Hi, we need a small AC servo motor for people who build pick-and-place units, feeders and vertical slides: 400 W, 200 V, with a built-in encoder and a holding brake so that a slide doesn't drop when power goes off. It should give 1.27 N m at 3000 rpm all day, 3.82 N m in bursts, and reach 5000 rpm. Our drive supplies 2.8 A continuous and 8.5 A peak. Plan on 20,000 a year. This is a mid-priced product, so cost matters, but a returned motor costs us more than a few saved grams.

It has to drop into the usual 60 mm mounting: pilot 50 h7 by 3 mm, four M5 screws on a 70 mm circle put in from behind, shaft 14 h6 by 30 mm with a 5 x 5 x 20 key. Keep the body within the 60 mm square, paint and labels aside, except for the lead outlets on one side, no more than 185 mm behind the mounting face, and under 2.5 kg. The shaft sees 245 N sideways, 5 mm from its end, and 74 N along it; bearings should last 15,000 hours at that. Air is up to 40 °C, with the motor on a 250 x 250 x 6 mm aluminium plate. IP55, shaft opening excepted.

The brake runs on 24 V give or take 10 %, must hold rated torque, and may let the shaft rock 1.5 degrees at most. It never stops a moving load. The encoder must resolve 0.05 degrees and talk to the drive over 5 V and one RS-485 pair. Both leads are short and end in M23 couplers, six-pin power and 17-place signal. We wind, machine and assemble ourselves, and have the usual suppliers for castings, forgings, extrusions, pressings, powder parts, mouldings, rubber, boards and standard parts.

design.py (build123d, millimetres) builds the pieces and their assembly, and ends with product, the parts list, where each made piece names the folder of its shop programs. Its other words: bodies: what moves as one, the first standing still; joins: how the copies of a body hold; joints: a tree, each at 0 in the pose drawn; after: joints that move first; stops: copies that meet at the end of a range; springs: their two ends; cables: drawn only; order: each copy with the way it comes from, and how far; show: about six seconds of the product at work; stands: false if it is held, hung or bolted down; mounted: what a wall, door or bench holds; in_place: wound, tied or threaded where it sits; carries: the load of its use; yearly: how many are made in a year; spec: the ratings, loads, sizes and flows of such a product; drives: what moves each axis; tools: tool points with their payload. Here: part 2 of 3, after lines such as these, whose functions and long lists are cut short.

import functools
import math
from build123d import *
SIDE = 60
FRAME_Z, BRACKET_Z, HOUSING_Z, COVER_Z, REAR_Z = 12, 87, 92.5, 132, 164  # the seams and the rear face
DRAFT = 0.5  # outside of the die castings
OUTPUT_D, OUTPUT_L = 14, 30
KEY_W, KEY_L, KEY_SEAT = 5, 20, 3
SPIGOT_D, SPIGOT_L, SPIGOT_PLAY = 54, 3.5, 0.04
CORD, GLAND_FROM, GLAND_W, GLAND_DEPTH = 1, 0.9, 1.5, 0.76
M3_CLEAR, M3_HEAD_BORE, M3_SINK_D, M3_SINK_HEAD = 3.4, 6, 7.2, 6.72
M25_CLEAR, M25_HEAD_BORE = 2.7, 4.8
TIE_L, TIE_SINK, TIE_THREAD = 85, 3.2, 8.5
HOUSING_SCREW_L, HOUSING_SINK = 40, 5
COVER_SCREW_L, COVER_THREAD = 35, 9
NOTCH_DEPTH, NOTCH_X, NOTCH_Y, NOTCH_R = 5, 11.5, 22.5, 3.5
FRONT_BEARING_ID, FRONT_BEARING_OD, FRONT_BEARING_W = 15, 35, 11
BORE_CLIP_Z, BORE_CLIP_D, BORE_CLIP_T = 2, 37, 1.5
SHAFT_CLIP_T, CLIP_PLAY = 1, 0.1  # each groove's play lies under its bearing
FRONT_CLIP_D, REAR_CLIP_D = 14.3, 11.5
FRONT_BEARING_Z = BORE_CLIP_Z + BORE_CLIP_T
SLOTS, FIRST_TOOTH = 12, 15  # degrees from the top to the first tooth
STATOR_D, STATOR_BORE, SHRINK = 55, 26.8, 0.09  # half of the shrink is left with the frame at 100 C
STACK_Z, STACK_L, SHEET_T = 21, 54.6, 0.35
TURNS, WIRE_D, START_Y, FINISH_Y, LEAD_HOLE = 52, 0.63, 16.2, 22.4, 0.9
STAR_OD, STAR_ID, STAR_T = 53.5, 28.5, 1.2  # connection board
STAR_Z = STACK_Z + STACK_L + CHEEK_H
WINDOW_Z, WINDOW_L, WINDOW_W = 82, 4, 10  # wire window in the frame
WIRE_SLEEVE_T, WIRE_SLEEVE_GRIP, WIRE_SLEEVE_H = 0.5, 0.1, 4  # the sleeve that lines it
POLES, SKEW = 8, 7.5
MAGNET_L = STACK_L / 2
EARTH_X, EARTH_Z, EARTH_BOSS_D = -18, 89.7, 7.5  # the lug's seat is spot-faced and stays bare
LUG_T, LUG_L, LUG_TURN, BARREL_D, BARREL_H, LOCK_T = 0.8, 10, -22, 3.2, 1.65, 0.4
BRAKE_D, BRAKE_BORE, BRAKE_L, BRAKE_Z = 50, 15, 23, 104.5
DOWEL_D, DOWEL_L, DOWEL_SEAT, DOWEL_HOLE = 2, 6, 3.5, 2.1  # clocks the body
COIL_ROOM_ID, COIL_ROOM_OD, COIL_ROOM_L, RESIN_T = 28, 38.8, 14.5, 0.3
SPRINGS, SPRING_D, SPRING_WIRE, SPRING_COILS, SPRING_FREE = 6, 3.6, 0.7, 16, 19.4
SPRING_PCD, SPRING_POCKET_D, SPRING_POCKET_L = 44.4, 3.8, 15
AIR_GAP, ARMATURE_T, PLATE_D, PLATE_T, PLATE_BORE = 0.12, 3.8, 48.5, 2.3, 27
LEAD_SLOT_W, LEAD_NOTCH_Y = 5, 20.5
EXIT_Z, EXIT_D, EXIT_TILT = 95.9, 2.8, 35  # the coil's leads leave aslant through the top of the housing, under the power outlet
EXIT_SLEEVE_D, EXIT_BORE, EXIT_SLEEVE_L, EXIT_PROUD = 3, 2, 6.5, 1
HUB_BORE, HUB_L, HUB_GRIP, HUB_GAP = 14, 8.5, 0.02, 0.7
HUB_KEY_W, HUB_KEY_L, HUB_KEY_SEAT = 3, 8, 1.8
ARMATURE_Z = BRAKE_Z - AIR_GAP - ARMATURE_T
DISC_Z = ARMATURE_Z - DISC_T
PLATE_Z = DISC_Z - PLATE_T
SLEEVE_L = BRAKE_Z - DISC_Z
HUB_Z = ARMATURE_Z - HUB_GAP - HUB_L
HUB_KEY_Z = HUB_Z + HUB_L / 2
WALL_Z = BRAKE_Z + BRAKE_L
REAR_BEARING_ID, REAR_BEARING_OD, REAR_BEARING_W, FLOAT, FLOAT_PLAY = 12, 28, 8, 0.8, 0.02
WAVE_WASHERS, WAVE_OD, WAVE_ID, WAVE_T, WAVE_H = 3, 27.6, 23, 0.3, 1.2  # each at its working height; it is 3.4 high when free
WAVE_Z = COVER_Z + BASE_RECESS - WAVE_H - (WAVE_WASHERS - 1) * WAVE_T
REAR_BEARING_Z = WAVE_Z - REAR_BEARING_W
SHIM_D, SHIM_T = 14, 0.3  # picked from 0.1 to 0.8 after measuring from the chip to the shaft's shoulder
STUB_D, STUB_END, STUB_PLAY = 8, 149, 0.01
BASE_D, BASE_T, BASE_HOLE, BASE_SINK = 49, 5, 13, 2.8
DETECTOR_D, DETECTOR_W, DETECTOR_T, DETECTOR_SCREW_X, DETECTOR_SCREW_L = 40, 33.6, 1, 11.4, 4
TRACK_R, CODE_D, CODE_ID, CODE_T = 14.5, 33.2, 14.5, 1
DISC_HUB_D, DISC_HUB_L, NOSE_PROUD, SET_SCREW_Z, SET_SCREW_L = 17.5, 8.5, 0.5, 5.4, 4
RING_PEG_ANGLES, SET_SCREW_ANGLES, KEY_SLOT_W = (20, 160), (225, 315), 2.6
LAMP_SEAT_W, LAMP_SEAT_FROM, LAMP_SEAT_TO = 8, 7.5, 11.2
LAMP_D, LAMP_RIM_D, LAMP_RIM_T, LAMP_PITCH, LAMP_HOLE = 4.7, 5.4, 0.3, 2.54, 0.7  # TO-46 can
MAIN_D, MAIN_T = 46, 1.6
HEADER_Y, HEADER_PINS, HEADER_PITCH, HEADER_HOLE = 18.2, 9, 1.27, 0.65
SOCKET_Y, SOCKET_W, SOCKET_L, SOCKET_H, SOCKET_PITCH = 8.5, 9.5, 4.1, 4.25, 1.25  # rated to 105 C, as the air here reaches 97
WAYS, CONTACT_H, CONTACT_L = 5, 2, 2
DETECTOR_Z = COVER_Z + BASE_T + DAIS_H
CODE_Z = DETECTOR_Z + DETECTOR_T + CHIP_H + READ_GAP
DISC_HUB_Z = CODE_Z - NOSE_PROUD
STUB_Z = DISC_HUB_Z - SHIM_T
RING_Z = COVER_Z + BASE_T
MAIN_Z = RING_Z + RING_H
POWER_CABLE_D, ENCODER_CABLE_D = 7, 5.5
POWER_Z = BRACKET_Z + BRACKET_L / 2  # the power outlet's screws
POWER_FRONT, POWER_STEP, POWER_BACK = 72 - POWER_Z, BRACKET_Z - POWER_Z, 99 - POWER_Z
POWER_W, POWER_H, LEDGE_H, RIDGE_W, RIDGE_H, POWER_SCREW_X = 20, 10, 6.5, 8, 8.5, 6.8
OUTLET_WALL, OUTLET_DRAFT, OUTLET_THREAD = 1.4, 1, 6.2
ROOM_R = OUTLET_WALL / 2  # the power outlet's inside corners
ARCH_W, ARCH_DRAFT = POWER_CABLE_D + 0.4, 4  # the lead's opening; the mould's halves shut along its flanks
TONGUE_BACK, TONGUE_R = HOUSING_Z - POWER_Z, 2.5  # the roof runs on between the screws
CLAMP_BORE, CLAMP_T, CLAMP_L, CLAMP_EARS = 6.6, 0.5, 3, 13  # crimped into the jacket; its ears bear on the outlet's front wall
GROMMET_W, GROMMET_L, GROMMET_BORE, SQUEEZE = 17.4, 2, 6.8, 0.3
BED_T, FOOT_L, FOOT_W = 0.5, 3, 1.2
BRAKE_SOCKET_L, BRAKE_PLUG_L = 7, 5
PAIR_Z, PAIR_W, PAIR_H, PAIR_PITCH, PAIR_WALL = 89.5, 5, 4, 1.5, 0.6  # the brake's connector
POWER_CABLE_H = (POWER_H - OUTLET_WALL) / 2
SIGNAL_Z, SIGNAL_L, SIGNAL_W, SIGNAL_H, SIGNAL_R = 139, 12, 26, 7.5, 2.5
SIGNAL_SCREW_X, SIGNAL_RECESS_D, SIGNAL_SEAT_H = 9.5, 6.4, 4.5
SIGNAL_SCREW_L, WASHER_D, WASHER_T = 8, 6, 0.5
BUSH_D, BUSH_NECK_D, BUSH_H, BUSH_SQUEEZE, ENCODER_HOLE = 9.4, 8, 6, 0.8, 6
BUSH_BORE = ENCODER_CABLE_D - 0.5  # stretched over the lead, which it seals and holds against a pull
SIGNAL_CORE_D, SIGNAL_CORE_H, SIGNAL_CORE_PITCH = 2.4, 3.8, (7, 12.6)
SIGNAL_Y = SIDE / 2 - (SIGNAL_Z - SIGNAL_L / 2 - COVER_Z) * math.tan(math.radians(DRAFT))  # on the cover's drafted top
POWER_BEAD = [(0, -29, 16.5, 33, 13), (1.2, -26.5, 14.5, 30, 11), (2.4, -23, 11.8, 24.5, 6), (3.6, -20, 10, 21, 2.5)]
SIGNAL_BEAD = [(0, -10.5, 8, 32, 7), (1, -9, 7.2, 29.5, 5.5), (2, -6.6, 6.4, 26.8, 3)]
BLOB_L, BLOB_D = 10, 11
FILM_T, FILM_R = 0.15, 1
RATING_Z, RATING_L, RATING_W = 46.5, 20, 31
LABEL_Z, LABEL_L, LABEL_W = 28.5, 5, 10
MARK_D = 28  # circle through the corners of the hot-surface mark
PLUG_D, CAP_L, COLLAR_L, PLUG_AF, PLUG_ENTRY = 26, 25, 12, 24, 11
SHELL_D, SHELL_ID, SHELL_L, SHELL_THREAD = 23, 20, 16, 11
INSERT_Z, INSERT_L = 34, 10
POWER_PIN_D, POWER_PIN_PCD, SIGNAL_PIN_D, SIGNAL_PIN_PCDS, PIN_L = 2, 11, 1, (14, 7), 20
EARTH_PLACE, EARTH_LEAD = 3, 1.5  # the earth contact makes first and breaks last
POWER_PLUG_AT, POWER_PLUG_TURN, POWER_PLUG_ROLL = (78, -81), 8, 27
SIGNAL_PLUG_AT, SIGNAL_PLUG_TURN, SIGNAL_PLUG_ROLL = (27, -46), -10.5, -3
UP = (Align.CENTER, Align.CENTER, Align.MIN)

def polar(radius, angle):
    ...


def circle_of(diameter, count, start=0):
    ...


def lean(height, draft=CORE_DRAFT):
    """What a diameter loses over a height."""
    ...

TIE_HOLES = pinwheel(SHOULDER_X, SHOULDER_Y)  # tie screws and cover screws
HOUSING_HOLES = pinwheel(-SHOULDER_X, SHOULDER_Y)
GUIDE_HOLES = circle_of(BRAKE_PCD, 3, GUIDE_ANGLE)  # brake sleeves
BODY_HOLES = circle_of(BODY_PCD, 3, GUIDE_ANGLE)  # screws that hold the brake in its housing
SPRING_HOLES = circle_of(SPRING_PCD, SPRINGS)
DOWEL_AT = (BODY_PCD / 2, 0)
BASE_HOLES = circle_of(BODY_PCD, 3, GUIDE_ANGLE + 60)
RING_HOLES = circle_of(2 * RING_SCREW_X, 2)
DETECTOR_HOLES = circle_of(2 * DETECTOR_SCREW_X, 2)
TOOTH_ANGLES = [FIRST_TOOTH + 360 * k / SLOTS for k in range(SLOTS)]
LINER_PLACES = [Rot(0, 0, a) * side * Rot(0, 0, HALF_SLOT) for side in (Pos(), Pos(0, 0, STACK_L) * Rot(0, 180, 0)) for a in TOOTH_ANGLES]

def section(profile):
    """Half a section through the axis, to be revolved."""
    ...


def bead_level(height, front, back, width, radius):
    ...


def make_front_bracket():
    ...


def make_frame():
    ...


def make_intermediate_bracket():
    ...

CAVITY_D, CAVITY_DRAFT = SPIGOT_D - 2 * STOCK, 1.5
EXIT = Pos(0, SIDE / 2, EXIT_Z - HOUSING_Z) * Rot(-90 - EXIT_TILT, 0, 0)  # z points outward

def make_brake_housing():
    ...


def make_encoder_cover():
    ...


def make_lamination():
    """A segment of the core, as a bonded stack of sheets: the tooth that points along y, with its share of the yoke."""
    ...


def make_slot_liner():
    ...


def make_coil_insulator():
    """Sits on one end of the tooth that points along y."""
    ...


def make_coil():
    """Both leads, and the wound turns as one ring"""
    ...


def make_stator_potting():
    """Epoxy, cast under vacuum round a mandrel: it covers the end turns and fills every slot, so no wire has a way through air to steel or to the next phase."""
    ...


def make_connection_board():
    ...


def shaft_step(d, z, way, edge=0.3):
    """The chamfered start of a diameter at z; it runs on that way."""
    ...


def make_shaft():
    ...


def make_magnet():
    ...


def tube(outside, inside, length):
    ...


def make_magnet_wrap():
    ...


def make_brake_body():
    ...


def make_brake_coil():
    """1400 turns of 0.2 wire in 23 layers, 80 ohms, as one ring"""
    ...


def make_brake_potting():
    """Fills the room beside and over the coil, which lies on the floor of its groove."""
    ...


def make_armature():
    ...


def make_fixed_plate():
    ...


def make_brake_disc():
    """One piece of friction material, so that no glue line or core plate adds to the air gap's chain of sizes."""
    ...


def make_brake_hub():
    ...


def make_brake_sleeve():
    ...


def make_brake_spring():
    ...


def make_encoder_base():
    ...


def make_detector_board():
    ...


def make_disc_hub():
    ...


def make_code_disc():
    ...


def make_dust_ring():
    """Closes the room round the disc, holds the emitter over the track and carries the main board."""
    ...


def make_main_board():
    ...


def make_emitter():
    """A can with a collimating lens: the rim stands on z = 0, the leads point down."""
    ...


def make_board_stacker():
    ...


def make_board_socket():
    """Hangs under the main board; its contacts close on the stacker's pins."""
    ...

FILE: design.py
def make_encoder_socket():
    """Side entry, with its mouth toward +y and a keyway in its roof."""
    with BuildPart() as socket:
        Box(SOCKET_W, SOCKET_L, SOCKET_H, align=UP)
        with Locations((0, 1, 0.6)):
            Box(SOCKET_W - 1.9, SOCKET_L, 2.6, align=UP, mode=Mode.SUBTRACT)
            Box(3.1, SOCKET_L, 3.2, align=UP, mode=Mode.SUBTRACT)
        with BuildSketch(Plane.XZ.offset(SOCKET_L / 2 - 1)):
            with Locations((0, CONTACT_H)):
                with GridLocations(SOCKET_PITCH, 0, WAYS, 1):
                    Rectangle(0.2, 0.6)
        extrude(amount=-CONTACT_L)
    return socket.part


def make_encoder_plug():
    with BuildPart() as plug:
        with Locations((0, 1 - SOCKET_L / 2, 0.6)):
            Box(SOCKET_W - 2, 5.7, 2.55, align=(Align.CENTER, Align.MIN, Align.MIN))
            Box(3, 5.7, 3.15, align=(Align.CENTER, Align.MIN, Align.MIN))
        with Locations((0, 0, CONTACT_H)):
            with GridLocations(SOCKET_PITCH, 0, WAYS, 1):
                Box(0.9, 3 * SOCKET_L, 1.2, mode=Mode.SUBTRACT)
    return plug.part


# Outlets, each drawn on the top face: x to the rear, z up

@functools.cache
def power_outlet_bulk(wall=0):
    """The outside, or with a wall the room under it; it stands on a bed of sealant."""
    with BuildPart() as bulk:
        for width, height in ((POWER_W, LEDGE_H), (RIDGE_W, RIDGE_H)):
            with BuildSketch():
                with Locations(((POWER_FRONT + POWER_BACK) / 2, 0)):
                    Rectangle(POWER_BACK - POWER_FRONT - 2 * wall, width - 2 * wall)
            extrude(amount=height - wall, taper=OUTLET_DRAFT)
        with BuildSketch() as roof:
            for back, width in ((POWER_STEP, POWER_W), (TONGUE_BACK, RIDGE_W)):
                with Locations(((POWER_FRONT + back) / 2, 0)):
                    Rectangle(back - POWER_FRONT - 2 * wall, width - 2 * wall)
            fillet(roof.vertices().sort_by_distance((POWER_STEP - wall, 0, 0))[:2], TONGUE_R + wall)
        extrude(amount=POWER_H - wall, taper=OUTLET_DRAFT)
        if wall:
            fillet(bulk.edges().filter_by(lambda edge: edge.center().Z > BED_T and not edge.is_interior), ROOM_R)
        else:
            fillet(bulk.faces().sort_by(Axis.Z)[-1].edges(), 0.8)
        split(bisect_by=Plane.XY.offset(BED_T))
    return bulk.part


CLAMP_X = POWER_FRONT + OUTLET_WALL + lean(POWER_CABLE_H + 1, OUTLET_DRAFT) / 2
GROMMET_X = CLAMP_X + CLAMP_L


def cable_arch():
    """The opening for the power lead in the outlet's front wall, open to the motor."""
    half, rise = polar(ARCH_W / 2, ARCH_DRAFT)
    height = POWER_CABLE_H + rise
    with BuildSketch(Plane.YZ.offset(POWER_FRONT)) as arch:
        with Locations((0, POWER_CABLE_H)):
            Circle(ARCH_W / 2)
        Trapezoid(2 * half + lean(height, ARCH_DRAFT), height, 90 - ARCH_DRAFT, align=(Align.CENTER, Align.MIN))
    return arch.sketch


def outlet_bosses():
    """Bosses and feet reach through the bed and bear on the metal."""
    with BuildPart() as bosses:
        with Locations((0, POWER_SCREW_X), (0, -POWER_SCREW_X)):
            Cone(2.6, 2.7, LEDGE_H - 0.5, align=UP)
        with Locations(((POWER_FRONT + POWER_BACK) / 2, 0)):
            with GridLocations(POWER_BACK - POWER_FRONT - FOOT_L - 1, POWER_W - OUTLET_WALL, 2, 2):
                Box(FOOT_L, FOOT_W, 2 * BED_T, align=UP)
    return bosses.part


def make_power_outlet():
    with BuildPart() as outlet:
        add(power_outlet_bulk())
        add(power_outlet_bulk(OUTLET_WALL), mode=Mode.SUBTRACT)
        add(outlet_bosses())
        with Locations((0, POWER_SCREW_X), (0, -POWER_SCREW_X)):
            Cone((M25_CLEAR + lean(LEDGE_H, DRAFT)) / 2, M25_CLEAR / 2, LEDGE_H, align=UP, mode=Mode.SUBTRACT)
        with BuildSketch(Plane.XY.offset(POWER_H - OUTLET_WALL)):  # ribs that back the grommet
            with Locations(*[(GROMMET_X + GROMMET_L + 0.6, side * (POWER_W / 2 - 2.7)) for side in (1, -1)]):
                Rectangle(1.2, 4)
        extrude(amount=OUTLET_WALL + BED_T - POWER_H, taper=DRAFT)
        extrude(cable_arch(), OUTLET_WALL + 0.5, mode=Mode.SUBTRACT)
    return outlet.part


def make_power_grommet():
    with BuildPart() as grommet:
        with BuildSketch():
            RectangleRounded(GROMMET_W, POWER_H - OUTLET_WALL + SQUEEZE, ROOM_R)
            Circle(GROMMET_BORE / 2, mode=Mode.SUBTRACT)
        extrude(amount=GROMMET_L)
    return grommet.part


def make_cable_clamp():
    """With both ears pinched shut."""
    with BuildPart() as clamp:
        with BuildSketch():
            for wall, mode in ((CLAMP_T, Mode.ADD), (0, Mode.SUBTRACT)):
                Circle(CLAMP_BORE / 2 + wall, mode=mode)
                SlotOverall(CLAMP_EARS - 2 * (CLAMP_T - wall), 1 + 2 * wall, mode=mode)
        extrude(amount=CLAMP_L)
    return clamp.part


def window_outline(grown):
    with BuildSketch() as outline:
        SlotOverall(WINDOW_W + 2 * grown, WINDOW_L + 2 * grown, rotation=90)
    return outline.sketch


def make_wire_sleeve():
    """Pressed flat in the frame's window."""
    with BuildPart() as sleeve:
        extrude(window_outline(WIRE_SLEEVE_GRIP) - window_outline(WIRE_SLEEVE_GRIP - WIRE_SLEEVE_T), WIRE_SLEEVE_H)
    return sleeve.part


def make_lead_sleeve():
    return tube(EXIT_SLEEVE_D, EXIT_BORE, EXIT_SLEEVE_L)


def brake_plug_outline(play=0):
    """With a key on top."""
    with BuildSketch() as outline:
        Rectangle(PAIR_W - 2 * (PAIR_WALL - play), PAIR_H - 2 * (PAIR_WALL - play))
        Rectangle(1 + 2 * play, PAIR_H / 2 - PAIR_WALL / 2 + play, align=(Align.CENTER, Align.MIN))
    return outline.sketch


def make_brake_socket():
    """The plug meets it at z = 0; the crimped contacts are left out"""
    with BuildPart() as socket:
        Box(PAIR_W, PAIR_H, BRAKE_SOCKET_L)
        extrude(brake_plug_outline(0.03), -BRAKE_SOCKET_L, mode=Mode.SUBTRACT)
        with GridLocations(PAIR_PITCH, 0, 2, 1):
            Hole(1 / 2)
    return socket.part


def make_brake_plug():
    with BuildPart() as plug:
        extrude(brake_plug_outline(), -BRAKE_PLUG_L)
        with GridLocations(PAIR_PITCH, 0, 2, 1):
            Hole(1.2 / 2)
    return plug.part


@functools.cache
def encoder_outlet_bulk():
    with BuildPart() as bulk:
        with BuildSketch():
            RectangleRounded(SIGNAL_L, SIGNAL_W, SIGNAL_R)
        extrude(amount=SIGNAL_H, taper=OUTLET_DRAFT)
        fillet(bulk.faces().sort_by(Axis.Z)[-1].edges(), 0.6)
    return bulk.part


def make_encoder_outlet():
    with BuildPart() as outlet:
        add(encoder_outlet_bulk())
        with BuildSketch(Plane.XY.offset(SIGNAL_SEAT_H)):
            with GridLocations(0, 2 * SIGNAL_SCREW_X + SIGNAL_RECESS_D, 1, 2):
                SlotOverall(2 * SIGNAL_RECESS_D, SIGNAL_RECESS_D, rotation=90)
        extrude(amount=SIGNAL_H, mode=Mode.SUBTRACT)
        revolve(section([(0, 0), (BUSH_D + lean(BUSH_H, OUTLET_DRAFT), 0), (BUSH_D, BUSH_H), (BUSH_NECK_D + 0.1, BUSH_H), (BUSH_NECK_D, SIGNAL_H), (0, SIGNAL_H)]), mode=Mode.SUBTRACT)
        with Locations((0, SIGNAL_SCREW_X), (0, -SIGNAL_SCREW_X)):
            Cone((M3_CLEAR + lean(SIGNAL_SEAT_H, OUTLET_DRAFT)) / 2, M3_CLEAR / 2, SIGNAL_SEAT_H, align=UP, mode=Mode.SUBTRACT)
        with GridLocations(*SIGNAL_CORE_PITCH, 2, 2):
            Cone(SIGNAL_CORE_D / 2, (SIGNAL_CORE_D - lean(SIGNAL_CORE_H)) / 2, SIGNAL_CORE_H, align=UP, mode=Mode.SUBTRACT)
    return outlet.part


def make_encoder_grommet():
    with BuildPart() as grommet:
        revolve(section([(BUSH_BORE, 0), (BUSH_D + lean(BUSH_H, OUTLET_DRAFT), 0), (BUSH_D, BUSH_H + BUSH_SQUEEZE), (BUSH_NECK_D, BUSH_H + BUSH_SQUEEZE), (BUSH_NECK_D, SIGNAL_H), (BUSH_BORE, SIGNAL_H)]))
    return grommet.part


def make_power_sealant():
    """The bed closes both seams and the screws off from the ways of the wires; what is squeezed out forms the bead."""
    with BuildPart() as bead:
        loft([bead_level(*row) for row in POWER_BEAD])
        with Locations(Pos(POWER_FRONT + 1, 0, POWER_CABLE_H) * Rot(0, -90, 0)):
            Cone(BLOB_D / 2, POWER_CABLE_D / 2 + 0.3, BLOB_L, align=UP)
            Cylinder(POWER_CABLE_D / 2, 2 * BLOB_L, align=UP, mode=Mode.SUBTRACT)
        split(bisect_by=Plane.XY)
        add([power_outlet_bulk(), outlet_bosses()], mode=Mode.SUBTRACT)
        with BuildSketch():
            with Locations((WINDOW_Z - POWER_Z, 0)):
                add(window_outline(WIRE_SLEEVE_GRIP))
            with Locations((GROMMET_X, 0)):
                Rectangle(GROMMET_L, GROMMET_W, align=(Align.MIN, Align.CENTER))
        extrude(amount=BED_T, mode=Mode.SUBTRACT)
        with Locations(Pos(EXIT_Z - POWER_Z, 0) * Rot(0, -EXIT_TILT, 0)):
            Cylinder(EXIT_SLEEVE_D / 2, EXIT_SLEEVE_L, mode=Mode.SUBTRACT)
    return bead.part


def make_encoder_sealant():
    with BuildPart() as bead:
        loft([bead_level(*row) for row in SIGNAL_BEAD])
        add(encoder_outlet_bulk(), mode=Mode.SUBTRACT)
    return bead.part


def film(length, width):
    with BuildPart() as label:
        with BuildSketch():
            RectangleRounded(length, width, FILM_R)
        extrude(amount=FILM_T)
    return label.part


def make_rating_plate():
    return film(RATING_L, RATING_W)


def make_label():
    return film(LABEL_L, LABEL_W)


def make_hot_mark():
    """The hot-surface sign, ISO 7010 W017; its black print is left out"""
    with BuildPart() as mark:
        with BuildSketch() as triangle:
            Polygon(*circle_of(MARK_D, 3, 90), align=None)
            fillet(triangle.vertices(), FILM_R)
        extrude(amount=FILM_T)
    return mark.part


# Couplers, drawn from the cable entry along z

def make_coupler_grip(cable):
    with BuildPart() as grip:
        end = CAP_L + COLLAR_L
        revolve(section([(PLUG_ENTRY, 0), (PLUG_D - 0.5, 0, 3), (PLUG_D, CAP_L / 2), (PLUG_D, CAP_L - 0.3), (PLUG_AF - 1, CAP_L - 0.3), (PLUG_AF - 1, CAP_L + 0.3), (PLUG_D, CAP_L + 0.3),
                         (PLUG_D, end, 0.8), (SHELL_D - 1, end), (SHELL_D - 1, CAP_L), (SHELL_ID - 2, CAP_L), (SHELL_ID - 2, 12), (cable, 12), (cable, 3), (PLUG_ENTRY, 3)]))
        with Locations((0, 0, CAP_L)):
            with PolarLocations(PLUG_AF / 2, 6):
                Box(2, PLUG_D, COLLAR_L, align=(Align.MIN, Align.CENTER, Align.MIN), mode=Mode.SUBTRACT)
        with PolarLocations(PLUG_AF / 2, 2, 120):
            Box(2, PLUG_D, 12, align=(Align.MIN, Align.CENTER, Align.MIN), mode=Mode.SUBTRACT)
    return grip.part


@functools.cache
def make_coupler_shell():
    """The thread is drawn as shallow rings"""
    root, end = CAP_L + COLLAR_L, CAP_L + COLLAR_L + SHELL_L
    crests = [p for k in range(SHELL_THREAD) for z in [end - SHELL_THREAD + k] for p in ((SHELL_D - 0.25, z), (SHELL_D, z + 0.5))]
    with BuildPart() as shell:
        revolve(section([(SHELL_ID, CAP_L), (SHELL_D - 1, CAP_L), (SHELL_D - 1, root + 0.8), (SHELL_D, root + 1.2), (SHELL_D, root + 3), (SHELL_D - 1.6, root + 3.2), (SHELL_D - 1.6, root + 4),
                         (SHELL_D - 0.6, root + 4.2), *crests, (SHELL_D - 0.6, end), (SHELL_ID, end)]))
    return shell.part


POWER_PINS = circle_of(POWER_PIN_PCD, 6)
SIGNAL_PLACES = circle_of(SIGNAL_PIN_PCDS[0], 12) + circle_of(SIGNAL_PIN_PCDS[1], 5)
SIGNAL_PINS = SIGNAL_PLACES[:12:3]


def make_coupler_insert(places, pin):
    with BuildPart() as insert:
        Cylinder(SHELL_ID / 2, INSERT_L, align=UP)
        with Locations(*places):
            Hole(pin / 2)
        with Locations((0, SHELL_ID / 2 - 0.8, INSERT_L)):  # coding key
            Box(1.8, 1.4, 7, align=UP)
    return insert.part


def make_contact(d, length=PIN_L):
    with BuildPart() as contact:
        revolve(section([(0, 0), (d + 0.8, 0), (d + 0.8, 4), (d, 4), (d, length, 0.4 * d), (0, length)]))
    return contact.part


def make_earth_contact():
    """Longer than the others, with a spring tongue that bears on the shell."""
    x, y = POWER_PINS[EARTH_PLACE]
    with BuildPart() as contact:
        with BuildSketch(Plane.XY.offset(4)):
            Rectangle(SHELL_ID, POWER_PIN_D, align=(Align.MIN, Align.CENTER), rotation=math.degrees(math.atan2(y, x)))
            with Locations((-x, -y)):
                Circle(SHELL_ID / 2, mode=Mode.INTERSECT)
        extrude(amount=-0.5)
        add(make_contact(POWER_PIN_D, PIN_L + EARTH_LEAD))
    return contact.part


# Standard parts

def make_cap_screw(d, length):
    head, key = {2.5: (4.5, 2), 3: (5.5, 2.5)}[d]
    with BuildPart() as screw:
        revolve(section([(0, -length), *shaft_step(d, -length, 1), (d, 0), (head, 0), (head, d, 0.3), (0, d)]))
        with BuildSketch(Plane.XY.offset(d)):
            RegularPolygon(key / 2, 6, major_radius=False)
        extrude(amount=-0.55 * d, mode=Mode.SUBTRACT)
    return screw.part


def make_pan_screw(d, length):
    head, high = {2.5: (5, 2.1), 3: (5.6, 2.4)}[d]
    with BuildPart() as screw:
        revolve(section([(0, -length), *shaft_step(d, -length, 1, 0.25), (d, 0), (head, 0), (head, high, 0.55 * high), (0, high)]))
        with BuildSketch(Plane.XY.offset(high)):
            Rectangle(d, d / 4)
            Rectangle(d / 4, d)
        extrude(amount=-0.6 * high, mode=Mode.SUBTRACT)
    return screw.part


def make_washer_screw():
    """M3 with a captive washer, whose underside is at z = 0."""
    with BuildPart() as screw:
        with Locations((0, 0, WASHER_T)):
            add(make_pan_screw(3, SIGNAL_SCREW_L))
        Cylinder(WASHER_D / 2, WASHER_T, align=UP)
    return screw.part


def make_low_screw():
    """M2 with a head 0.5 high."""
    with BuildPart() as screw:
        revolve(section([(0, -DETECTOR_SCREW_L), *shaft_step(2, -DETECTOR_SCREW_L, 1, 0.25), (2, 0), (4, 0), (4, 0.5, 0.2), (0, 0.5)]))
        with BuildSketch(Plane.XY.offset(0.5)):
            RegularPolygon(1.3 / 2, 6, major_radius=False)
        extrude(amount=-1, mode=Mode.SUBTRACT)
    return screw.part


def make_dowel():
    with BuildPart() as dowel:
        revolve(section([(0, 0), *shaft_step(DOWEL_D, 0, 1, 0.2), *shaft_step(DOWEL_D, DOWEL_L, -1, 0.2), (0, DOWEL_L)]))
    return dowel.part


def make_shim():
    return tube(SHIM_D, STUB_D + 0.05, SHIM_T)


def make_countersunk_screw(length):
    with BuildPart() as screw:
        revolve(section([(0, -length), *shaft_step(3, -length, 1), (3, (3 - M3_SINK_HEAD) / 2), (M3_SINK_HEAD, 0), (0, 0)]))
        with BuildSketch():
            RegularPolygon(1, 6, major_radius=False)
        extrude(amount=-1.3, mode=Mode.SUBTRACT)
    return screw.part


def make_set_screw(length):
    with BuildPart() as screw:
        revolve(section([(0, -length), *shaft_step(3, -length, 1, 0.35), (3, 0), (0, 0)]))
        with BuildSketch():
            RegularPolygon(0.75, 6, major_radius=False)
        extrude(amount=-1.2, mode=Mode.SUBTRACT)
    return screw.part


def make_key(width, height, length, square_end=False):
    with BuildPart() as key:
        with BuildSketch():
            SlotOverall(length, width)
            if square_end:
                Rectangle(length / 2, width, align=(Align.MAX, Align.CENTER))
        extrude(amount=height)
    return key.part


def ball_row(bore, outside, width, play=0):
    with BuildPart() as row:
        with Locations((0, 0, width / 2)):
            Torus((bore + outside) / 4, 0.15 * (outside - bore) + play)
    return row.part


def make_inner_ring(bore, outside, width, corner):
    land = bore + 0.32 * (outside - bore)
    with BuildPart() as ring:
        revolve(section([(bore, 0, corner), (land, 0), (land, width), (bore, width, corner)]))
        add(ball_row(bore, outside, width, 0.03), mode=Mode.SUBTRACT)
    return ring.part


def make_outer_ring(bore, outside, width, corner, lip_gap):
    """With both seals or shields, and the caged balls as one ring"""
    land, lip = outside - 0.32 * (outside - bore), bore + 0.32 * (outside - bore) + 2 * lip_gap
    with BuildPart() as ring:
        revolve(section([(lip, 0.4), (land, 0.4), (land, 0), (outside, 0, corner), (outside, width, corner), (land, width), (land, width - 0.4), (lip, width - 0.4),
                         (lip, width - 1), (land, width - 1), (land, 1), (lip, 1)]))
        add(ball_row(bore, outside, width))
    return ring.part


def make_bore_circlip():
    outer, width, lug, gap = BORE_CLIP_D / 2, 3.4, 5.4, 6.8
    with BuildPart() as clip:
        with BuildSketch():
            Circle(outer)
            with Locations((0, -0.2 * width)):
                Circle(outer - 0.8 * width, mode=Mode.SUBTRACT)
            eyes = [polar(outer - lug / 2 - 0.1, 270 + side * 22) for side in (1, -1)]
            with Locations(*eyes):
                Circle(lug / 2)
                Circle(2.5 / 2, mode=Mode.SUBTRACT)
            Rectangle(gap, 2 * outer, align=(Align.CENTER, Align.MAX), mode=Mode.SUBTRACT)
        extrude(amount=BORE_CLIP_T)
    return clip.part


def make_shaft_circlip(groove, width, lug):
    inner, gap = groove / 2, 3.3
    with BuildPart() as clip:
        with BuildSketch():
            with Locations((0, 0.2 * width)):
                Circle(inner + 0.8 * width)
            with Locations((0, -inner / 2)):
                Rectangle(3 * gap, inner + lug, align=(Align.CENTER, Align.MAX))
            Circle(inner + lug, mode=Mode.INTERSECT)
            Circle(inner, mode=Mode.SUBTRACT)
            Rectangle(gap, groove + lug, align=(Align.CENTER, Align.MAX), mode=Mode.SUBTRACT)
            with Locations(*[(side * gap, -math.sqrt((inner + lug / 2) ** 2 - gap ** 2)) for side in (1, -1)]):
                Circle(1.7 / 2, mode=Mode.SUBTRACT)
        extrude(amount=SHAFT_CLIP_T)
    return clip.part


def make_wave_washer():
    wave = (WAVE_H - WAVE_T) / 2
    rims = [Edge.make_spline([(*polar(d / 2, a), wave + wave * math.cos(math.radians(3 * a))) for a in range(0, 360, 10)], periodic=True) for d in (WAVE_ID, WAVE_OD)]
    with BuildPart() as washer:
        extrude(Face.make_surface_from_curves(*rims), amount=WAVE_T, dir=(0, 0, 1))
    return washer.part


def make_o_ring(bore):
    """As it lies on the floor of the groove in the spigot for that bore."""
    with BuildPart() as ring:
        Torus(bore / 2 - GLAND_DEPTH + CORD / 2, CORD / 2)
    return ring.part


def make_lock_washer():
    """Its twisted teeth are drawn flat"""
    with BuildPart() as washer:
        add(tube(6, 3.2, LOCK_T))
        with PolarLocations(3, 9):
            Box(1.4, 0.7, LOCK_T, align=UP, mode=Mode.SUBTRACT)
    return washer.part


def make_earth_lug():
    with BuildPart() as lug:
        with BuildSketch():
            Circle(5.5 / 2)
            Rectangle(3, LUG_L / 2 + 1, align=(Align.CENTER, Align.MIN))
            Circle(3.2 / 2, mode=Mode.SUBTRACT)
        extrude(amount=LUG_T)
        with BuildSketch(Plane.XZ.offset(-LUG_L)):
            with Locations((0, BARREL_H)):
                Circle(BARREL_D / 2)
                Circle(1.6 / 2, mode=Mode.SUBTRACT)
        extrude(amount=LUG_L / 2)
    return lug.part



MOTOR = Plane((0, 0, SIDE / 2), x_dir=(0, 1, 0), z_dir=(1, 0, 0)).location
FLIP = Rot(0, 180, 0)


def at(z, x=0, y=0, turn=0):
    return MOTOR * Pos(x, y, z) * Rot(0, 0, turn)


def on_top(z, across=0, y=SIDE / 2):
    return Pos(z, across, SIDE / 2 + y)


def lying(place, turn, roll):
    return Pos(*place, PLUG_D / 2) * Rot(0, 0, turn) * Rot(0, 90, 0) * Rot(0, 0, roll)


POWER_PLUG = lying(POWER_PLUG_AT, POWER_PLUG_TURN, POWER_PLUG_ROLL)
SIGNAL_PLUG = lying(SIGNAL_PLUG_AT, SIGNAL_PLUG_TURN, SIGNAL_PLUG_ROLL)
GLAND = GLAND_FROM + GLAND_W / 2
LUG = at(EARTH_Z + LOCK_T, EARTH_X, turn=LUG_TURN)
LEAD_SLEEVE = at(HOUSING_Z) * EXIT * Pos(0, 0, EXIT_PROUD - EXIT_SLEEVE_L)
LEAD_Y, PAIR_Y = SIDE / 2 + POWER_CABLE_H, SIDE / 2 + BED_T + PAIR_H / 2
LIVE_PINS = POWER_PINS[:EARTH_PLACE] + POWER_PINS[EARTH_PLACE + 1:]

if __name__ == "__main__":
    lamination, liner, insulator, coil, magnet = make_lamination(), make_slot_liner(), make_coil_insulator(), make_coil(), make_magnet()
    spring, sleeve, o_ring = make_brake_spring(), make_brake_sleeve(), make_o_ring(SPIGOT_D)
    assembly = Compound(children=[
        at(0) * make_front_bracket(),  # Front bracket-1
        at(FRAME_Z) * make_frame(),  # Frame-1
        at(BRACKET_Z) * make_intermediate_bracket(),  # Intermediate bracket-1

        at(HOUSING_Z) * make_brake_housing(),  # Brake housing-1
        at(COVER_Z) * make_encoder_cover(),  # Encoder cover-1
        *[at(z + GLAND) * o_ring for z in (FRAME_Z, HOUSING_Z, COVER_Z)],  # O-ring
        at(BRACKET_Z - GLAND) * make_o_ring(STATOR_D),  # Frame O-ring-1
        *[at(HOUSING_Z - TIE_SINK, *p) * make_cap_screw(3, TIE_L) for p in TIE_HOLES],  # Tie screw
        *[at(COVER_Z - HOUSING_SINK, *p) * make_cap_screw(3, HOUSING_SCREW_L) for p in HOUSING_HOLES],  # Housing screw
        *[at(REAR_Z - NOTCH_DEPTH, *p) * make_pan_screw(3, COVER_SCREW_L) for p in TIE_HOLES],  # Cover screw
        *[at(STACK_Z, turn=a) * lamination for a in TOOTH_ANGLES],  # Stator lamination
        *[at(STACK_Z) * place * liner for place in LINER_PLACES],  # Slot liner
        *[at(STACK_Z, turn=a) * FLIP * insulator for a in TOOTH_ANGLES],  # Coil insulator
        *[at(STACK_Z + STACK_L, turn=a) * insulator for a in TOOTH_ANGLES],  # Coil insulator
        *[at(STACK_Z + STACK_L / 2, turn=a) * coil for a in TOOTH_ANGLES],  # Stator coil
        at(STAR_Z) * make_connection_board(),  # Connection board-1
        at(STACK_Z) * make_stator_potting(),  # Stator potting-1
        at(EARTH_Z, EARTH_X) * make_lock_washer(),  # Earth washer-1
        LUG * make_earth_lug(),  # Earth lug-1
        at(EARTH_Z + LOCK_T + LUG_T, EARTH_X) * make_pan_screw(3, 6),  # Earth screw-1
        on_top(WINDOW_Z, y=STATOR_D / 2) * make_wire_sleeve(),  # Wire sleeve-1
        at(0) * make_shaft(),  # Shaft-1
        on_top(KEY_L / 2 - OUTPUT_L, y=OUTPUT_D / 2 - KEY_SEAT) * make_key(KEY_W, KEY_W, KEY_L, True),  # Shaft key-1
        *[at(STACK_Z + row * MAGNET_L, turn=360 * k / POLES + row * SKEW) * magnet for row in (0, 1) for k in range(POLES)],  # Rotor magnet
        at(STACK_Z) * make_magnet_wrap(),  # Magnet wrap-1
        at(FRONT_BEARING_Z) * make_inner_ring(FRONT_BEARING_ID, FRONT_BEARING_OD, FRONT_BEARING_W, 0.6),  # Front bearing inner-1
        at(FRONT_BEARING_Z) * make_outer_ring(FRONT_BEARING_ID, FRONT_BEARING_OD, FRONT_BEARING_W, 0.6, 0.03),  # Front bearing outer-1
        at(BORE_CLIP_Z) * make_bore_circlip(),  # Bore circlip-1
        at(FRONT_BEARING_Z - SHAFT_CLIP_T) * make_shaft_circlip(FRONT_CLIP_D, 2.2, 3.6),  # Front circlip-1
        at(REAR_BEARING_Z) * make_inner_ring(REAR_BEARING_ID, REAR_BEARING_OD, REAR_BEARING_W, 0.3),  # Rear bearing inner-1
        at(REAR_BEARING_Z) * make_outer_ring(REAR_BEARING_ID, REAR_BEARING_OD, REAR_BEARING_W, 0.3, 0.25),  # Rear bearing outer-1
        at(WAVE_Z) * make_shaft_circlip(REAR_CLIP_D, 1.8, 3.3),  # Rear circlip-1
        *[at(WAVE_Z + k * WAVE_T) * make_wave_washer() for k in range(WAVE_WASHERS)],  # Wave washer
        on_top(HUB_KEY_Z, y=HUB_BORE / 2 - HUB_KEY_SEAT) * make_key(HUB_KEY_W, HUB_KEY_W, HUB_KEY_L),  # Hub key-1
        at(HUB_Z) * make_brake_hub(),  # Brake hub-1
        at(DISC_Z) * make_brake_disc(),  # Brake disc-1
        at(PLATE_Z) * make_fixed_plate(),  # Fixed plate-1
        at(ARMATURE_Z) * make_armature(),  # Armature-1
        at(BRAKE_Z) * make_brake_body(),  # Brake body-1
        at(WALL_Z - DOWEL_SEAT, *DOWEL_AT) * make_dowel(),  # Brake dowel-1
        at(BRAKE_Z + 2 * RESIN_T) * make_brake_coil(),  # Brake coil-1
        at(BRAKE_Z + RESIN_T) * make_brake_potting(),  # Brake potting-1
        LEAD_SLEEVE * make_lead_sleeve(),  # Lead sleeve-1
        *[at(BRAKE_Z - AIR_GAP, *p) * spring for p in SPRING_HOLES],  # Brake spring
        *[at(BRAKE_Z - SLEEVE_L, *p) * sleeve for p in GUIDE_HOLES],  # Brake sleeve
        *[at(PLATE_Z, *p) * FLIP * make_cap_screw(2.5, 16) for p in GUIDE_HOLES],  # Plate screw
        *[at(COVER_Z - (M3_SINK_D - M3_SINK_HEAD) / 2, *p) * make_countersunk_screw(10) for p in BODY_HOLES],  # Brake screw
        at(COVER_Z) * make_encoder_base(),  # Encoder base-1
        *[at(RING_Z - BASE_SINK, *p) * make_cap_screw(2.5, 6) for p in BASE_HOLES],  # Base screw
        at(DETECTOR_Z) * make_detector_board(),  # Detector board-1
        *[at(DETECTOR_Z + DETECTOR_T, *p) * make_low_screw() for p in DETECTOR_HOLES],  # Detector screw
        at(DETECTOR_Z + DETECTOR_T, 0, HEADER_Y) * make_board_stacker(),  # Board stacker-1
        at(STUB_Z) * make_shim(),  # Encoder shim-1
        at(DISC_HUB_Z) * make_disc_hub(),  # Disc hub-1
        at(CODE_Z) * make_code_disc(),  # Code disc-1
        *[at(DISC_HUB_Z + SET_SCREW_Z, turn=a) * Pos((STUB_D - STUB_PLAY) / 2 + SET_SCREW_L, 0, 0) * Rot(0, 90, 0) * make_set_screw(SET_SCREW_L) for a in SET_SCREW_ANGLES],  # Set screw
        at(RING_Z) * make_dust_ring(),  # Dust ring-1
        at(RING_Z + LAMP_SEAT_TO + LAMP_RIM_T, 0, -TRACK_R) * FLIP * make_emitter(),  # Emitter-1
        at(MAIN_Z) * make_main_board(),  # Main board-1
        at(MAIN_Z, 0, HEADER_Y) * make_board_socket(),  # Board socket-1
        *[at(MAIN_Z + MAIN_T, *p) * make_pan_screw(2.5, 20) for p in RING_HOLES],  # Board screw
        at(MAIN_Z + MAIN_T, 0, SOCKET_Y) * make_encoder_socket(),  # Encoder socket-1
        at(MAIN_Z + MAIN_T, 0, SOCKET_Y) * make_encoder_plug(),  # Encoder plug-1
        on_top(POWER_Z) * make_power_outlet(),  # Power outlet-1
        at(POWER_Z + CLAMP_X, 0, LEAD_Y) * make_cable_clamp(),  # Cable clamp-1
        at(POWER_Z + GROMMET_X, 0, LEAD_Y) * make_power_grommet(),  # Power grommet-1
        at(PAIR_Z, 0, PAIR_Y) * make_brake_socket(),  # Brake socket-1
        at(PAIR_Z, 0, PAIR_Y) * make_brake_plug(),  # Brake plug-1
        *[on_top(POWER_Z, side * POWER_SCREW_X, SIDE / 2 + LEDGE_H) * make_pan_screw(2.5, 12) for side in (1, -1)],  # Power outlet screw
        on_top(POWER_Z) * make_power_sealant(),  # Power sealant-1
        on_top(SIGNAL_Z, y=SIGNAL_Y) * make_encoder_outlet(),  # Encoder outlet-1
        on_top(SIGNAL_Z, y=SIGNAL_Y) * make_encoder_grommet(),  # Encoder grommet-1
        *[on_top(SIGNAL_Z, side * SIGNAL_SCREW_X, SIGNAL_Y + SIGNAL_SEAT_H) * make_washer_screw() for side in (1, -1)],  # Encoder outlet screw
        on_top(SIGNAL_Z, y=SIGNAL_Y) * make_encoder_sealant(),  # Encoder sealant-1
        on_top(RATING_Z) * make_rating_plate(),  # Rating plate-1
        on_top(LABEL_Z) * make_label(),  # Label-1
        *[Pos(RATING_Z, side * SIDE / 2, SIDE / 2) * Rot(0, 0, 90 + 90 * side) * Rot(90, 0, 0) * make_hot_mark() for side in (1, -1)],  # Hot mark
        POWER_PLUG * make_coupler_grip(POWER_CABLE_D),  # Power coupler grip-1
        POWER_PLUG * make_coupler_shell(),  # Power coupler shell-1
        POWER_PLUG * Pos(0, 0, INSERT_Z) * make_coupler_insert(POWER_PINS, POWER_PIN_D),  # Power coupler insert-1
        *[POWER_PLUG * Pos(*p, INSERT_Z - 4) * make_contact(POWER_PIN_D) for p in LIVE_PINS],  # Power contact
        POWER_PLUG * Pos(*POWER_PINS[EARTH_PLACE], INSERT_Z - 4) * make_earth_contact(),  # Earth contact-1
        SIGNAL_PLUG * make_coupler_grip(ENCODER_CABLE_D),  # Encoder coupler grip-1
        SIGNAL_PLUG * make_coupler_shell(),  # Encoder coupler shell-1
        SIGNAL_PLUG * Pos(0, 0, INSERT_Z) * make_coupler_insert(SIGNAL_PLACES, SIGNAL_PIN_D),  # Encoder coupler insert-1
        *[SIGNAL_PLUG * Pos(*p, INSERT_Z - 4) * make_contact(SIGNAL_PIN_D) for p in SIGNAL_PINS],  # Encoder contact
    ])


def spot(z, x=0, y=0):
    """A point of the motor's own frame, in the product's."""
    return [z, x, SIDE / 2 + y]


def in_plug(plug, z, x=0, y=0):
    return list((plug * Pos(x, y, z)).position)


def along(plug):
    return list(plug.z_axis.direction)


def wire(d, finish, *stations):
    """Stations are (point, direction); a bare point takes the direction between its neighbours."""
    points = [Vector(s[0] if isinstance(s[0], list) else s) for s in stations]
    ways = [Vector(s[1]) if isinstance(s[0], list) else (points[k + 1] - points[k]).normalized() + (points[k] - points[k - 1]).normalized() for k, s in enumerate(stations)]
    return {"d": d, "finish": finish, "through": [["frame", list(p), list(w.normalized())] for p, w in zip(points, ways)]}


def copies(name, count):
    return [f"{name}-{k + 1}" for k in range(count)]


def put(names, way=None, travel=30):
    return {"put": [names] if isinstance(names, str) else names, **({"from": way, "travel": travel} if way else {})}


def bought(name, finish, **more):
    return {"bought": name, "finish": finish, **more}


def made(folder, material, finish, **more):
    return {"folder": folder, "material": material, "finish": finish, **more}


def radial(angle):
    """Outward, at that angle from the top."""
    return [0, *polar(1, 90 + angle)]


REAR, FRONT, ABOVE, BELOW = [1, 0, 0], [-1, 0, 0], [0, 0, 1], [0, 0, -1]
LAMINATIONS, LINERS, INSULATORS, COILS = copies("Stator lamination", SLOTS), copies("Slot liner", 2 * SLOTS), copies("Coil insulator", 2 * SLOTS), copies("Stator coil", SLOTS)
MAGNETS, BRAKE_SPRINGS = copies("Rotor magnet", 2 * POLES), copies("Brake spring", SPRINGS)
POWER_COUPLER = "M23 power plug with outer thread, 6 pins, 630 V, 20 A, IP67"
ENCODER_COUPLER = "M23 signal coupler with outer thread, 17 places, 9 A, IP67, used at 5 V"
BOARD_CONNECTOR = "board-to-board pair, stacking header and socket strip, 9 ways, 1.27 mm, 50 V, 1 A"
ENCODER_CONNECTOR = "wire-to-board connector pair, keyed, side entry, 5 ways, 1.25 mm, 50 V, 1 A, rated to 105 C"
BRAKE_CONNECTOR = "wire-to-wire connector pair, keyed, 2 ways, 1.5 mm, 50 V, 1 A"  # order a type rated to 105 C, as the metal under it reaches about 98
SEALED_BEARING = "ball bearing 6202-2RS C3, 15 x 35 x 11, contact seals, polyurea grease"
SHIELDED_BEARING = "ball bearing 6001-2Z C3, 12 x 28 x 8, shields, polyurea grease"
SEALANT = "two-part polyurethane sealant, black, class B (130 C), dispensed"
PAINT, RESIN = "gloss black paint", "black plastic"

JACKET_Z, DROP_Z = POWER_Z + GROMMET_X + GROMMET_L + 0.2, STAR_Z + STAR_T + 0.9
SIGNAL_END_Y, GALLERY_Y, PLUG_Y, PLUG_Z = CAVITY_D / 2 + 0.5, MAIN_D / 2 + 1.2, SOCKET_Y - SOCKET_L / 2 + 1 + CONTACT_L, MAIN_Z + MAIN_T + CONTACT_H
STRIP_Z = 16  # where the jackets end in the couplers, past their clamps
POWER_LOOP = [[35.5, 3, 67], [9.5, -2.5, 68], [-11, -13, 60], [-20.5, -26.5, 47], [-18, -40.5, 29], [1.5, -58.5, 12], [33.5, -74, 6], [61, -81, 10]]
ENCODER_LOOP = [[98, 7, 87], [65, 12.5, 87], [36, 15.5, 81], [13, 12, 70], [-3, 3, 58], [-8.5, -13.5, 45], [-5, -26, 32], [8.5, -37, 18]]
POWER_CORES = [("red", 2.2, -0.3), ("white", 0.8, -1), ("blue", -0.8, -1), ("green", -2.2, -0.3), ("black", 0.75, 1.9), ("black", -0.75, 1.9)]  # U, V, W, earth, brake, brake
SIGNAL_CORES = ["red", "black", "light blue", "white", "grey"]  # 5 V, 0 V, data, /data, shield


def wound_segment(k):
    """A segment is lined and wound by itself, and slid along the one before it, tongue in groove."""
    steps = [put(LAMINATIONS[k]), put(LINERS[k::SLOTS], REAR, 60), put(INSULATORS[k], FRONT, 10), put(INSULATORS[SLOTS + k], REAR, 10), {"put": [COILS[k]], "in_place": "wound"}]
    return [{"group": f"segment {k + 1}", "steps": steps}, put(f"@segment {k + 1}", REAR, 70)]


def half_ring(first):
    return [step for k in range(first, first + SLOTS // 2) for step in wound_segment(k)]


def power_wire(k, *rest):
    """A phase or the earth, down through the frame's window."""
    colour, x, y = POWER_CORES[k]
    return wire(1.4, f"{colour} plastic", (spot(JACKET_Z, x, LEAD_Y + y), REAR), (spot(DROP_Z, x, SIDE / 2 + 0.5), BELOW), (spot(DROP_Z, x, STATOR_D / 2 - 1), BELOW), *rest)


def brake_wires(colour, x, y):
    """A core from the jacket to the plug, and the coil's own lead from the socket to the winding."""
    joint, inward, gallery = (spot(PAIR_Z, x, PAIR_Y), REAR), list(-LEAD_SLEEVE.z_axis.direction), (LEAD_NOTCH_Y + BRAKE_D / 2) / 2
    return [wire(1.1, f"{colour} plastic", (spot(JACKET_Z, x, LEAD_Y + y), REAR), (spot(PAIR_Z - BRAKE_PLUG_L, x, PAIR_Y), REAR), joint),
            wire(0.9, f"{colour} plastic", joint, (spot(PAIR_Z + BRAKE_SOCKET_L / 2, x, PAIR_Y), REAR), *[(in_plug(LEAD_SLEEVE, z, 0.62 * x), inward) for z in (EXIT_SLEEVE_L, 0)],
                 (spot(BRAKE_Z, x, gallery), REAR), (spot(BRAKE_Z + 4, x, gallery), REAR), (spot(BRAKE_Z + 9, x, COIL_ROOM_OD / 2 - RESIN_T), BELOW))]


def signal_wire(k):
    x = (k - 2) * SOCKET_PITCH
    return wire(0.8, f"{SIGNAL_CORES[k]} plastic", (spot(SIGNAL_Z, 0.7 * x, SIGNAL_END_Y), BELOW), (spot(SIGNAL_Z + 3.2, 0.8 * x, GALLERY_Y), REAR),
                (spot(PLUG_Z - 3, x, GALLERY_Y), REAR), (spot(PLUG_Z, x, GALLERY_Y - 3), BELOW), (spot(PLUG_Z, x, PLUG_Y), BELOW))


def coupler_wire(plug, d, colour, place, end=INSERT_Z - 4):
    return wire(d, f"{colour} plastic", (in_plug(plug, STRIP_Z, *tuple(Vector(place).normalized() * 1.9)[:2]), along(plug)), (in_plug(plug, end, *place), along(plug)))


product = {
    "name": "AC servo motor, 400 W, with brake",
    "yearly": 20000,
    "pieces": {
        "Front bracket": made("front_bracket", "aluminium A380", PAINT),
        "Frame": made("frame", "aluminium 6063-T6", PAINT),
        "Intermediate bracket": made("intermediate_bracket", "aluminium A380", PAINT),
        "Brake housing": made("brake_housing", "aluminium A380", PAINT),
        "Encoder cover": made("encoder_cover", "aluminium A380", PAINT),
        "Stator lamination": made("stator_lamination", "electrical steel M270-35A", "steel"),
        "Slot liner": made("slot_liner", "PET", "white plastic", flexible=True),
        "Coil insulator": made("coil_insulator", "PBT-GF30 V0", "#e6dcc0 plastic"),
        "Connection board": made("connection_board", "FR4", "green plastic"),
        "Shaft": made("shaft", "steel C45", "bright steel"),
        "Brake hub": made("brake_hub", "sintered steel", "steel"),
        "Brake disc": made("brake_disc", "bakelite", "#5a4030 plastic"),  # a rigid phenolic friction compound, glass-filled, static friction 0.35 or more
        "Fixed plate": made("fixed_plate", "mild steel S235", "blackened steel"),
        "Armature": made("armature", "mild steel S235", "blackened steel"),
        "Brake body": made("brake_body", "sintered steel", "blackened steel"),  # pure iron powder, without carbon
        "Brake spring": made("brake_spring", "spring steel", "steel"),
        "Brake sleeve": made("brake_sleeve", "stainless steel 304", "stainless steel"),
        "Encoder base": made("encoder_base", "aluminium 6061-T6", "aluminium"),
        "Detector board": made("detector_board", "FR4", "green plastic"),
        "Disc hub": made("disc_hub", "brass C360", "brass"),
        "Dust ring": made("dust_ring", "PBT-GF30 V0", RESIN),
        "Main board": made("main_board", "FR4", "green plastic"),
        "Power outlet": made("power_outlet", "PBT-GF30 V0", RESIN),
        "Power grommet": made("power_grommet", "rubber NBR", "black rubber"),
        "Encoder outlet": made("encoder_outlet", "PBT-GF30 V0", RESIN),
        "Encoder grommet": made("encoder_grommet", "rubber NBR", "black rubber"),
        "Rating plate": made("rating_plate", "PET", "#8d939b plastic"),
        "Label": made("label", "PET", "white plastic"),
        "Hot mark": made("hot_mark", "PET", "#f5c400 plastic"),
        # Wire, tape, resin and sealant are bought; the maker winds, pours and dispenses them
        "Stator coil": bought(f"motor winding: enamelled copper wire {WIRE_D}, class F, {TURNS} turns, 200 V, 2.8 A", "copper", material="copper", grams=18.7),
        "Stator potting": bought("epoxy potting resin, class F", "clear", material="epoxy", grams=20),
        "Magnet wrap": bought("glass-fibre banding tape 0.15", "#d8d2a8 plastic", material="glass-fibre tape", grams=1.2),
        "Brake coil": bought("brake magnet coil: enamelled copper wire 0.2, 1400 turns, taped, 24 V, 7.2 W", "copper", material="copper", grams=42),
        "Brake potting": bought("epoxy potting resin, class F", "clear", material="epoxy", grams=1.5),
        "Power sealant": bought(SEALANT, PAINT, material="polyurethane", grams=2),
        "Encoder sealant": bought(SEALANT, PAINT, material="polyurethane", grams=0.3),
        "Rotor magnet": bought("arc magnet NdFeB N45SH, nickel plated, 27.3 x 9.1 x 2.75, edges 2.4", "nickel", material="NdFeB", grams=4.6),
        "Front bearing inner": bought(SEALED_BEARING, "bright steel", material="bearing steel 100Cr6", grams=13),
        "Front bearing outer": bought(SEALED_BEARING, "blackened steel", material="bearing steel 100Cr6", grams=32),
        "Rear bearing inner": bought(SHIELDED_BEARING, "bright steel", material="bearing steel 100Cr6", grams=6),
        "Rear bearing outer": bought(SHIELDED_BEARING, "bright steel", material="bearing steel 100Cr6", grams=16),
        "Bore circlip": bought("bore circlip DIN 472 35 x 1.5, groove 37 x 1.6", "blackened spring steel", material="spring steel", grams=3.3),
        "Front circlip": bought("shaft circlip DIN 471 15 x 1, groove 14.3 x 1.1", "blackened spring steel", material="spring steel", grams=0.7),
        "Rear circlip": bought("shaft circlip DIN 471 12 x 1, groove 11.5 x 1.1", "blackened spring steel", material="spring steel", grams=0.5),
        "Wave washer": bought("wave spring washer for bearing 6001, 27.6 x 23 x 0.3, 40 N", "blackened spring steel", material="spring steel", grams=0.4),
        "Shaft key": bought("parallel key DIN6885 AB 5 x 5 x 20, steel C45", "bright steel", material="steel C45", grams=3.8),
        "Hub key": bought("parallel key DIN6885 A 3 x 3 x 8, steel C45", "bright steel", material="steel C45", grams=0.5),
        "O-ring": {"bought": "ORING 52x1"},
        "Frame O-ring": {"bought": "ORING 53x1"},
        "Tie screw": bought(f"long socket cap screw M3 x {TIE_L}, 8.8", "blackened steel", material="steel", grams=5,
                            threads=[{"male": True, "d": 3, "pitch": 0.5, "from": [0, 0, 18 - TIE_L], "to": [0, 0, -TIE_L]}]),
        "Housing screw": {"bought": f"ISO4762 M3x{HOUSING_SCREW_L}"},
        "Cover screw": bought(f"ISO7045 M3x{COVER_SCREW_L}", "blackened steel"),
        "Earth screw": {"bought": "ISO7045 M3x6"},
        "Plate screw": {"bought": "ISO4762 M2.5x16"},
        "Brake screw": {"bought": "ISO10642 M3x10"},
        "Brake dowel": {"bought": f"ISO2338 {DOWEL_D}x{DOWEL_L}"},
        "Base screw": {"bought": "ISO4762 M2.5x6"},
        "Detector screw": bought(f"ultra-low-head socket screw M2 x {DETECTOR_SCREW_L}, head 4 x 0.5", "stainless steel", material="stainless steel 304", grams=0.12,
                                 threads=[{"male": True, "d": 2, "pitch": 0.4, "from": [0, 0, 0], "to": [0, 0, -DETECTOR_SCREW_L]}]),
        "Encoder shim": bought(f"shim ring {STUB_D} x {SHIM_D} x {SHIM_T}, steel, DIN 988", "steel", material="steel strip, cold rolled", grams=0.24),
        "Board screw": {"bought": "ISO7045 M2.5x20"},
        "Set screw": {"bought": f"ISO4026 M3x{SET_SCREW_L}"},
        "Power outlet screw": bought("ISO7045 M2.5x12", "blackened steel"),
        "Encoder outlet screw": bought(f"pan head screw M3 x {SIGNAL_SCREW_L} with captive washer, ISO 10644", "blackened steel", material="steel", grams=0.8,
                                       threads=[{"male": True, "d": 3, "pitch": 0.5, "from": [0, 0, 0], "to": [0, 0, WASHER_T - SIGNAL_SCREW_L]}]),
        "Wire sleeve": bought("insulating sleeving 7 x 8, silicone", "white rubber", material="silicone", grams=0.06),
        "Lead sleeve": bought("insulating sleeving 2 x 3, silicone", "white rubber", material="silicone", grams=0.03),
        "Cable clamp": bought("two-ear crimp clamp for a 7 mm cable, band 3 x 0.5", "stainless steel", material="stainless steel 304", grams=0.4),
        "Brake socket": bought(BRAKE_CONNECTOR, "#e8e0cc plastic", material="PA6, brass contacts", grams=0.15),
        "Brake plug": bought(BRAKE_CONNECTOR, "white plastic", material="PA6, phosphor bronze contacts", grams=0.1),
        "Earth washer": bought("toothed lock washer M3, DIN 6797 A, 3.2 x 6 x 0.4", "zinc steel", material="spring steel", grams=0.05),
        "Earth lug": bought("bare ring terminal 1.25 mm2, M3", "tin", material="copper, tinned", grams=0.4),
        "Code disc": bought("encoder code disc, chrome on glass, for iC-PT3348, 33.2 x 14.5 x 1, 2048 lines on radius 14.5, index and 8-pole tracks", "clear", material="glass", grams=1.7),
        "Emitter": bought("infrared LED iC-TL85, TO-46 with collimating lens, 850 nm, 1.4 V, 20 mA", "gold", material="steel, glass", grams=0.3),
        "Board stacker": bought(BOARD_CONNECTOR, RESIN, material="PA6, brass", grams=0.2),
        "Board socket": bought(BOARD_CONNECTOR, RESIN, material="PBT, phosphor bronze contacts", grams=0.1),
        "Encoder socket": bought(ENCODER_CONNECTOR, "#e8e0cc plastic", material="PA6, copper alloy contacts", grams=0.2),
        "Encoder plug": bought(ENCODER_CONNECTOR, "white plastic", material="PBT, phosphor bronze contacts", grams=0.2),
        "Power coupler grip": bought(POWER_COUPLER, "#232426 plastic", material="PA6 over zinc", grams=32),
        "Power coupler shell": bought(POWER_COUPLER, "nickel", material="brass", grams=18),
        "Power coupler insert": bought(POWER_COUPLER, RESIN, material="PBT", grams=4.5),
        "Power contact": bought(POWER_COUPLER, "gold", material="brass", grams=0.6),
        "Earth contact": bought(POWER_COUPLER, "gold", material="brass", grams=0.7),
        "Encoder coupler grip": bought(ENCODER_COUPLER, "#232426 plastic", material="PA6 over zinc", grams=32),
        "Encoder coupler shell": bought(ENCODER_COUPLER, "nickel", material="brass", grams=18),
        "Encoder coupler insert": bought(ENCODER_COUPLER, RESIN, material="PBT", grams=4.5),
        "Encoder contact": bought(ENCODER_COUPLER, "gold", material="brass", grams=0.2),
    },
    "bodies": {
        "frame": ["Front bracket-1", "Frame-1"],
        "rotor": ["Shaft-1", "Shaft key-1", *MAGNETS, "Magnet wrap-1", "Front bearing inner-1", "Rear bearing inner-1", "Front circlip-1", "Rear circlip-1",
                  "Hub key-1", "Brake hub-1", "Brake disc-1", "Encoder shim-1", "Disc hub-1", "Code disc-1", *copies("Set screw", len(SET_SCREW_ANGLES))],
        "armature": ["Armature-1"],
    },
    "joins": [
        *[[piece, "Stator potting-1", "glue"] for piece in LAMINATIONS + LINERS],  # cast after the frame is shrunk over the closed ring of segments
        *[[COILS[k % SLOTS], insulator, "tie"] for k, insulator in enumerate(INSULATORS)],
        *[[coil, "Connection board-1", "solder"] for coil in COILS],
        ["Stator potting-1", "Frame-1", "glue"], ["Wire sleeve-1", "Frame-1", "press"], ["Lead sleeve-1", "Brake housing-1", "press"],
        ["Shaft key-1", "Shaft-1", "press"], ["Hub key-1", "Shaft-1", "press"], ["Brake hub-1", "Shaft-1", "press"],
        *[[magnet, "Shaft-1", "glue"] for magnet in MAGNETS],
        ["Magnet wrap-1", MAGNETS[0], "glue"],  # the tape's own resin, cured
        ["Front bearing inner-1", "Shaft-1", "press"], ["Rear bearing inner-1", "Shaft-1", "press"],
        ["Front circlip-1", "Shaft-1", "snap"], ["Rear circlip-1", "Shaft-1", "snap"], ["Bore circlip-1", "Front bracket-1", "snap"],
        ["Brake coil-1", "Brake potting-1", "glue"], ["Brake potting-1", "Brake body-1", "glue"], ["Brake dowel-1", "Brake body-1", "press"],
        ["Code disc-1", "Disc hub-1", "glue"],
        ["Emitter-1", "Main board-1", "solder"], ["Board stacker-1", "Detector board-1", "solder"], ["Board socket-1", "Main board-1", "solder"], ["Encoder socket-1", "Main board-1", "solder"],
        # Every screw but the earth screw has medium threadlocker; only those that turn, or that the brake shakes, are listed
        *[[screw, part, "glue"] for name, count, part in (("Set screw", 2, "Disc hub-1"), ("Plate screw", 3, "Brake body-1"), ("Brake screw", 3, "Brake body-1")) for screw in copies(name, count)],
        ["Power sealant-1", "Frame-1", "glue"], ["Power sealant-1", "Power outlet-1", "glue"], ["Power sealant-1", "Brake socket-1", "glue"], ["Encoder sealant-1", "Encoder outlet-1", "glue"],
        ["Rating plate-1", "Frame-1", "glue"], ["Label-1", "Frame-1", "glue"], *[[mark, "Frame-1", "glue"] for mark in copies("Hot mark", 2)],
    ],
    "joints": [
        {"name": "shaft", "type": "hinge", "on": "frame", "moves": "rotor", "at": spot(FRONT_BEARING_Z + FRONT_BEARING_W / 2), "axis": REAR, "after": {"brake": AIR_GAP}},
        {"name": "brake", "type": "slide", "on": "frame", "moves": "armature", "at": spot(ARMATURE_Z), "axis": REAR, "range": [0, AIR_GAP]},
    ],
    "stops": [{"joint": "brake", "at": 0, "between": ["Armature-1", "Brake disc-1"]}, {"joint": "brake", "at": AIR_GAP, "between": ["Armature-1", "Brake body-1"]}],
    "springs": [{"copy": name, "from": ["frame", spot(BRAKE_Z + SPRING_POCKET_L, *p)], "to": ["armature", spot(BRAKE_Z - AIR_GAP, *p)]} for name, p in zip(BRAKE_SPRINGS, SPRING_HOLES)],
    "drives": [{"joint": "shaft", "by": [COILS[0], MAGNETS[0]], "rated": 1.27, "peak": 3.82, "speed": 5000 * 6, "brake": True}],  # 400 W at 3000 rpm, 5000 rpm at most
    "tools": [{"on": "Shaft-1", "at": spot(KEY_L / 2 - OUTPUT_L), "payload_kg": 25}],  # the rated radial load
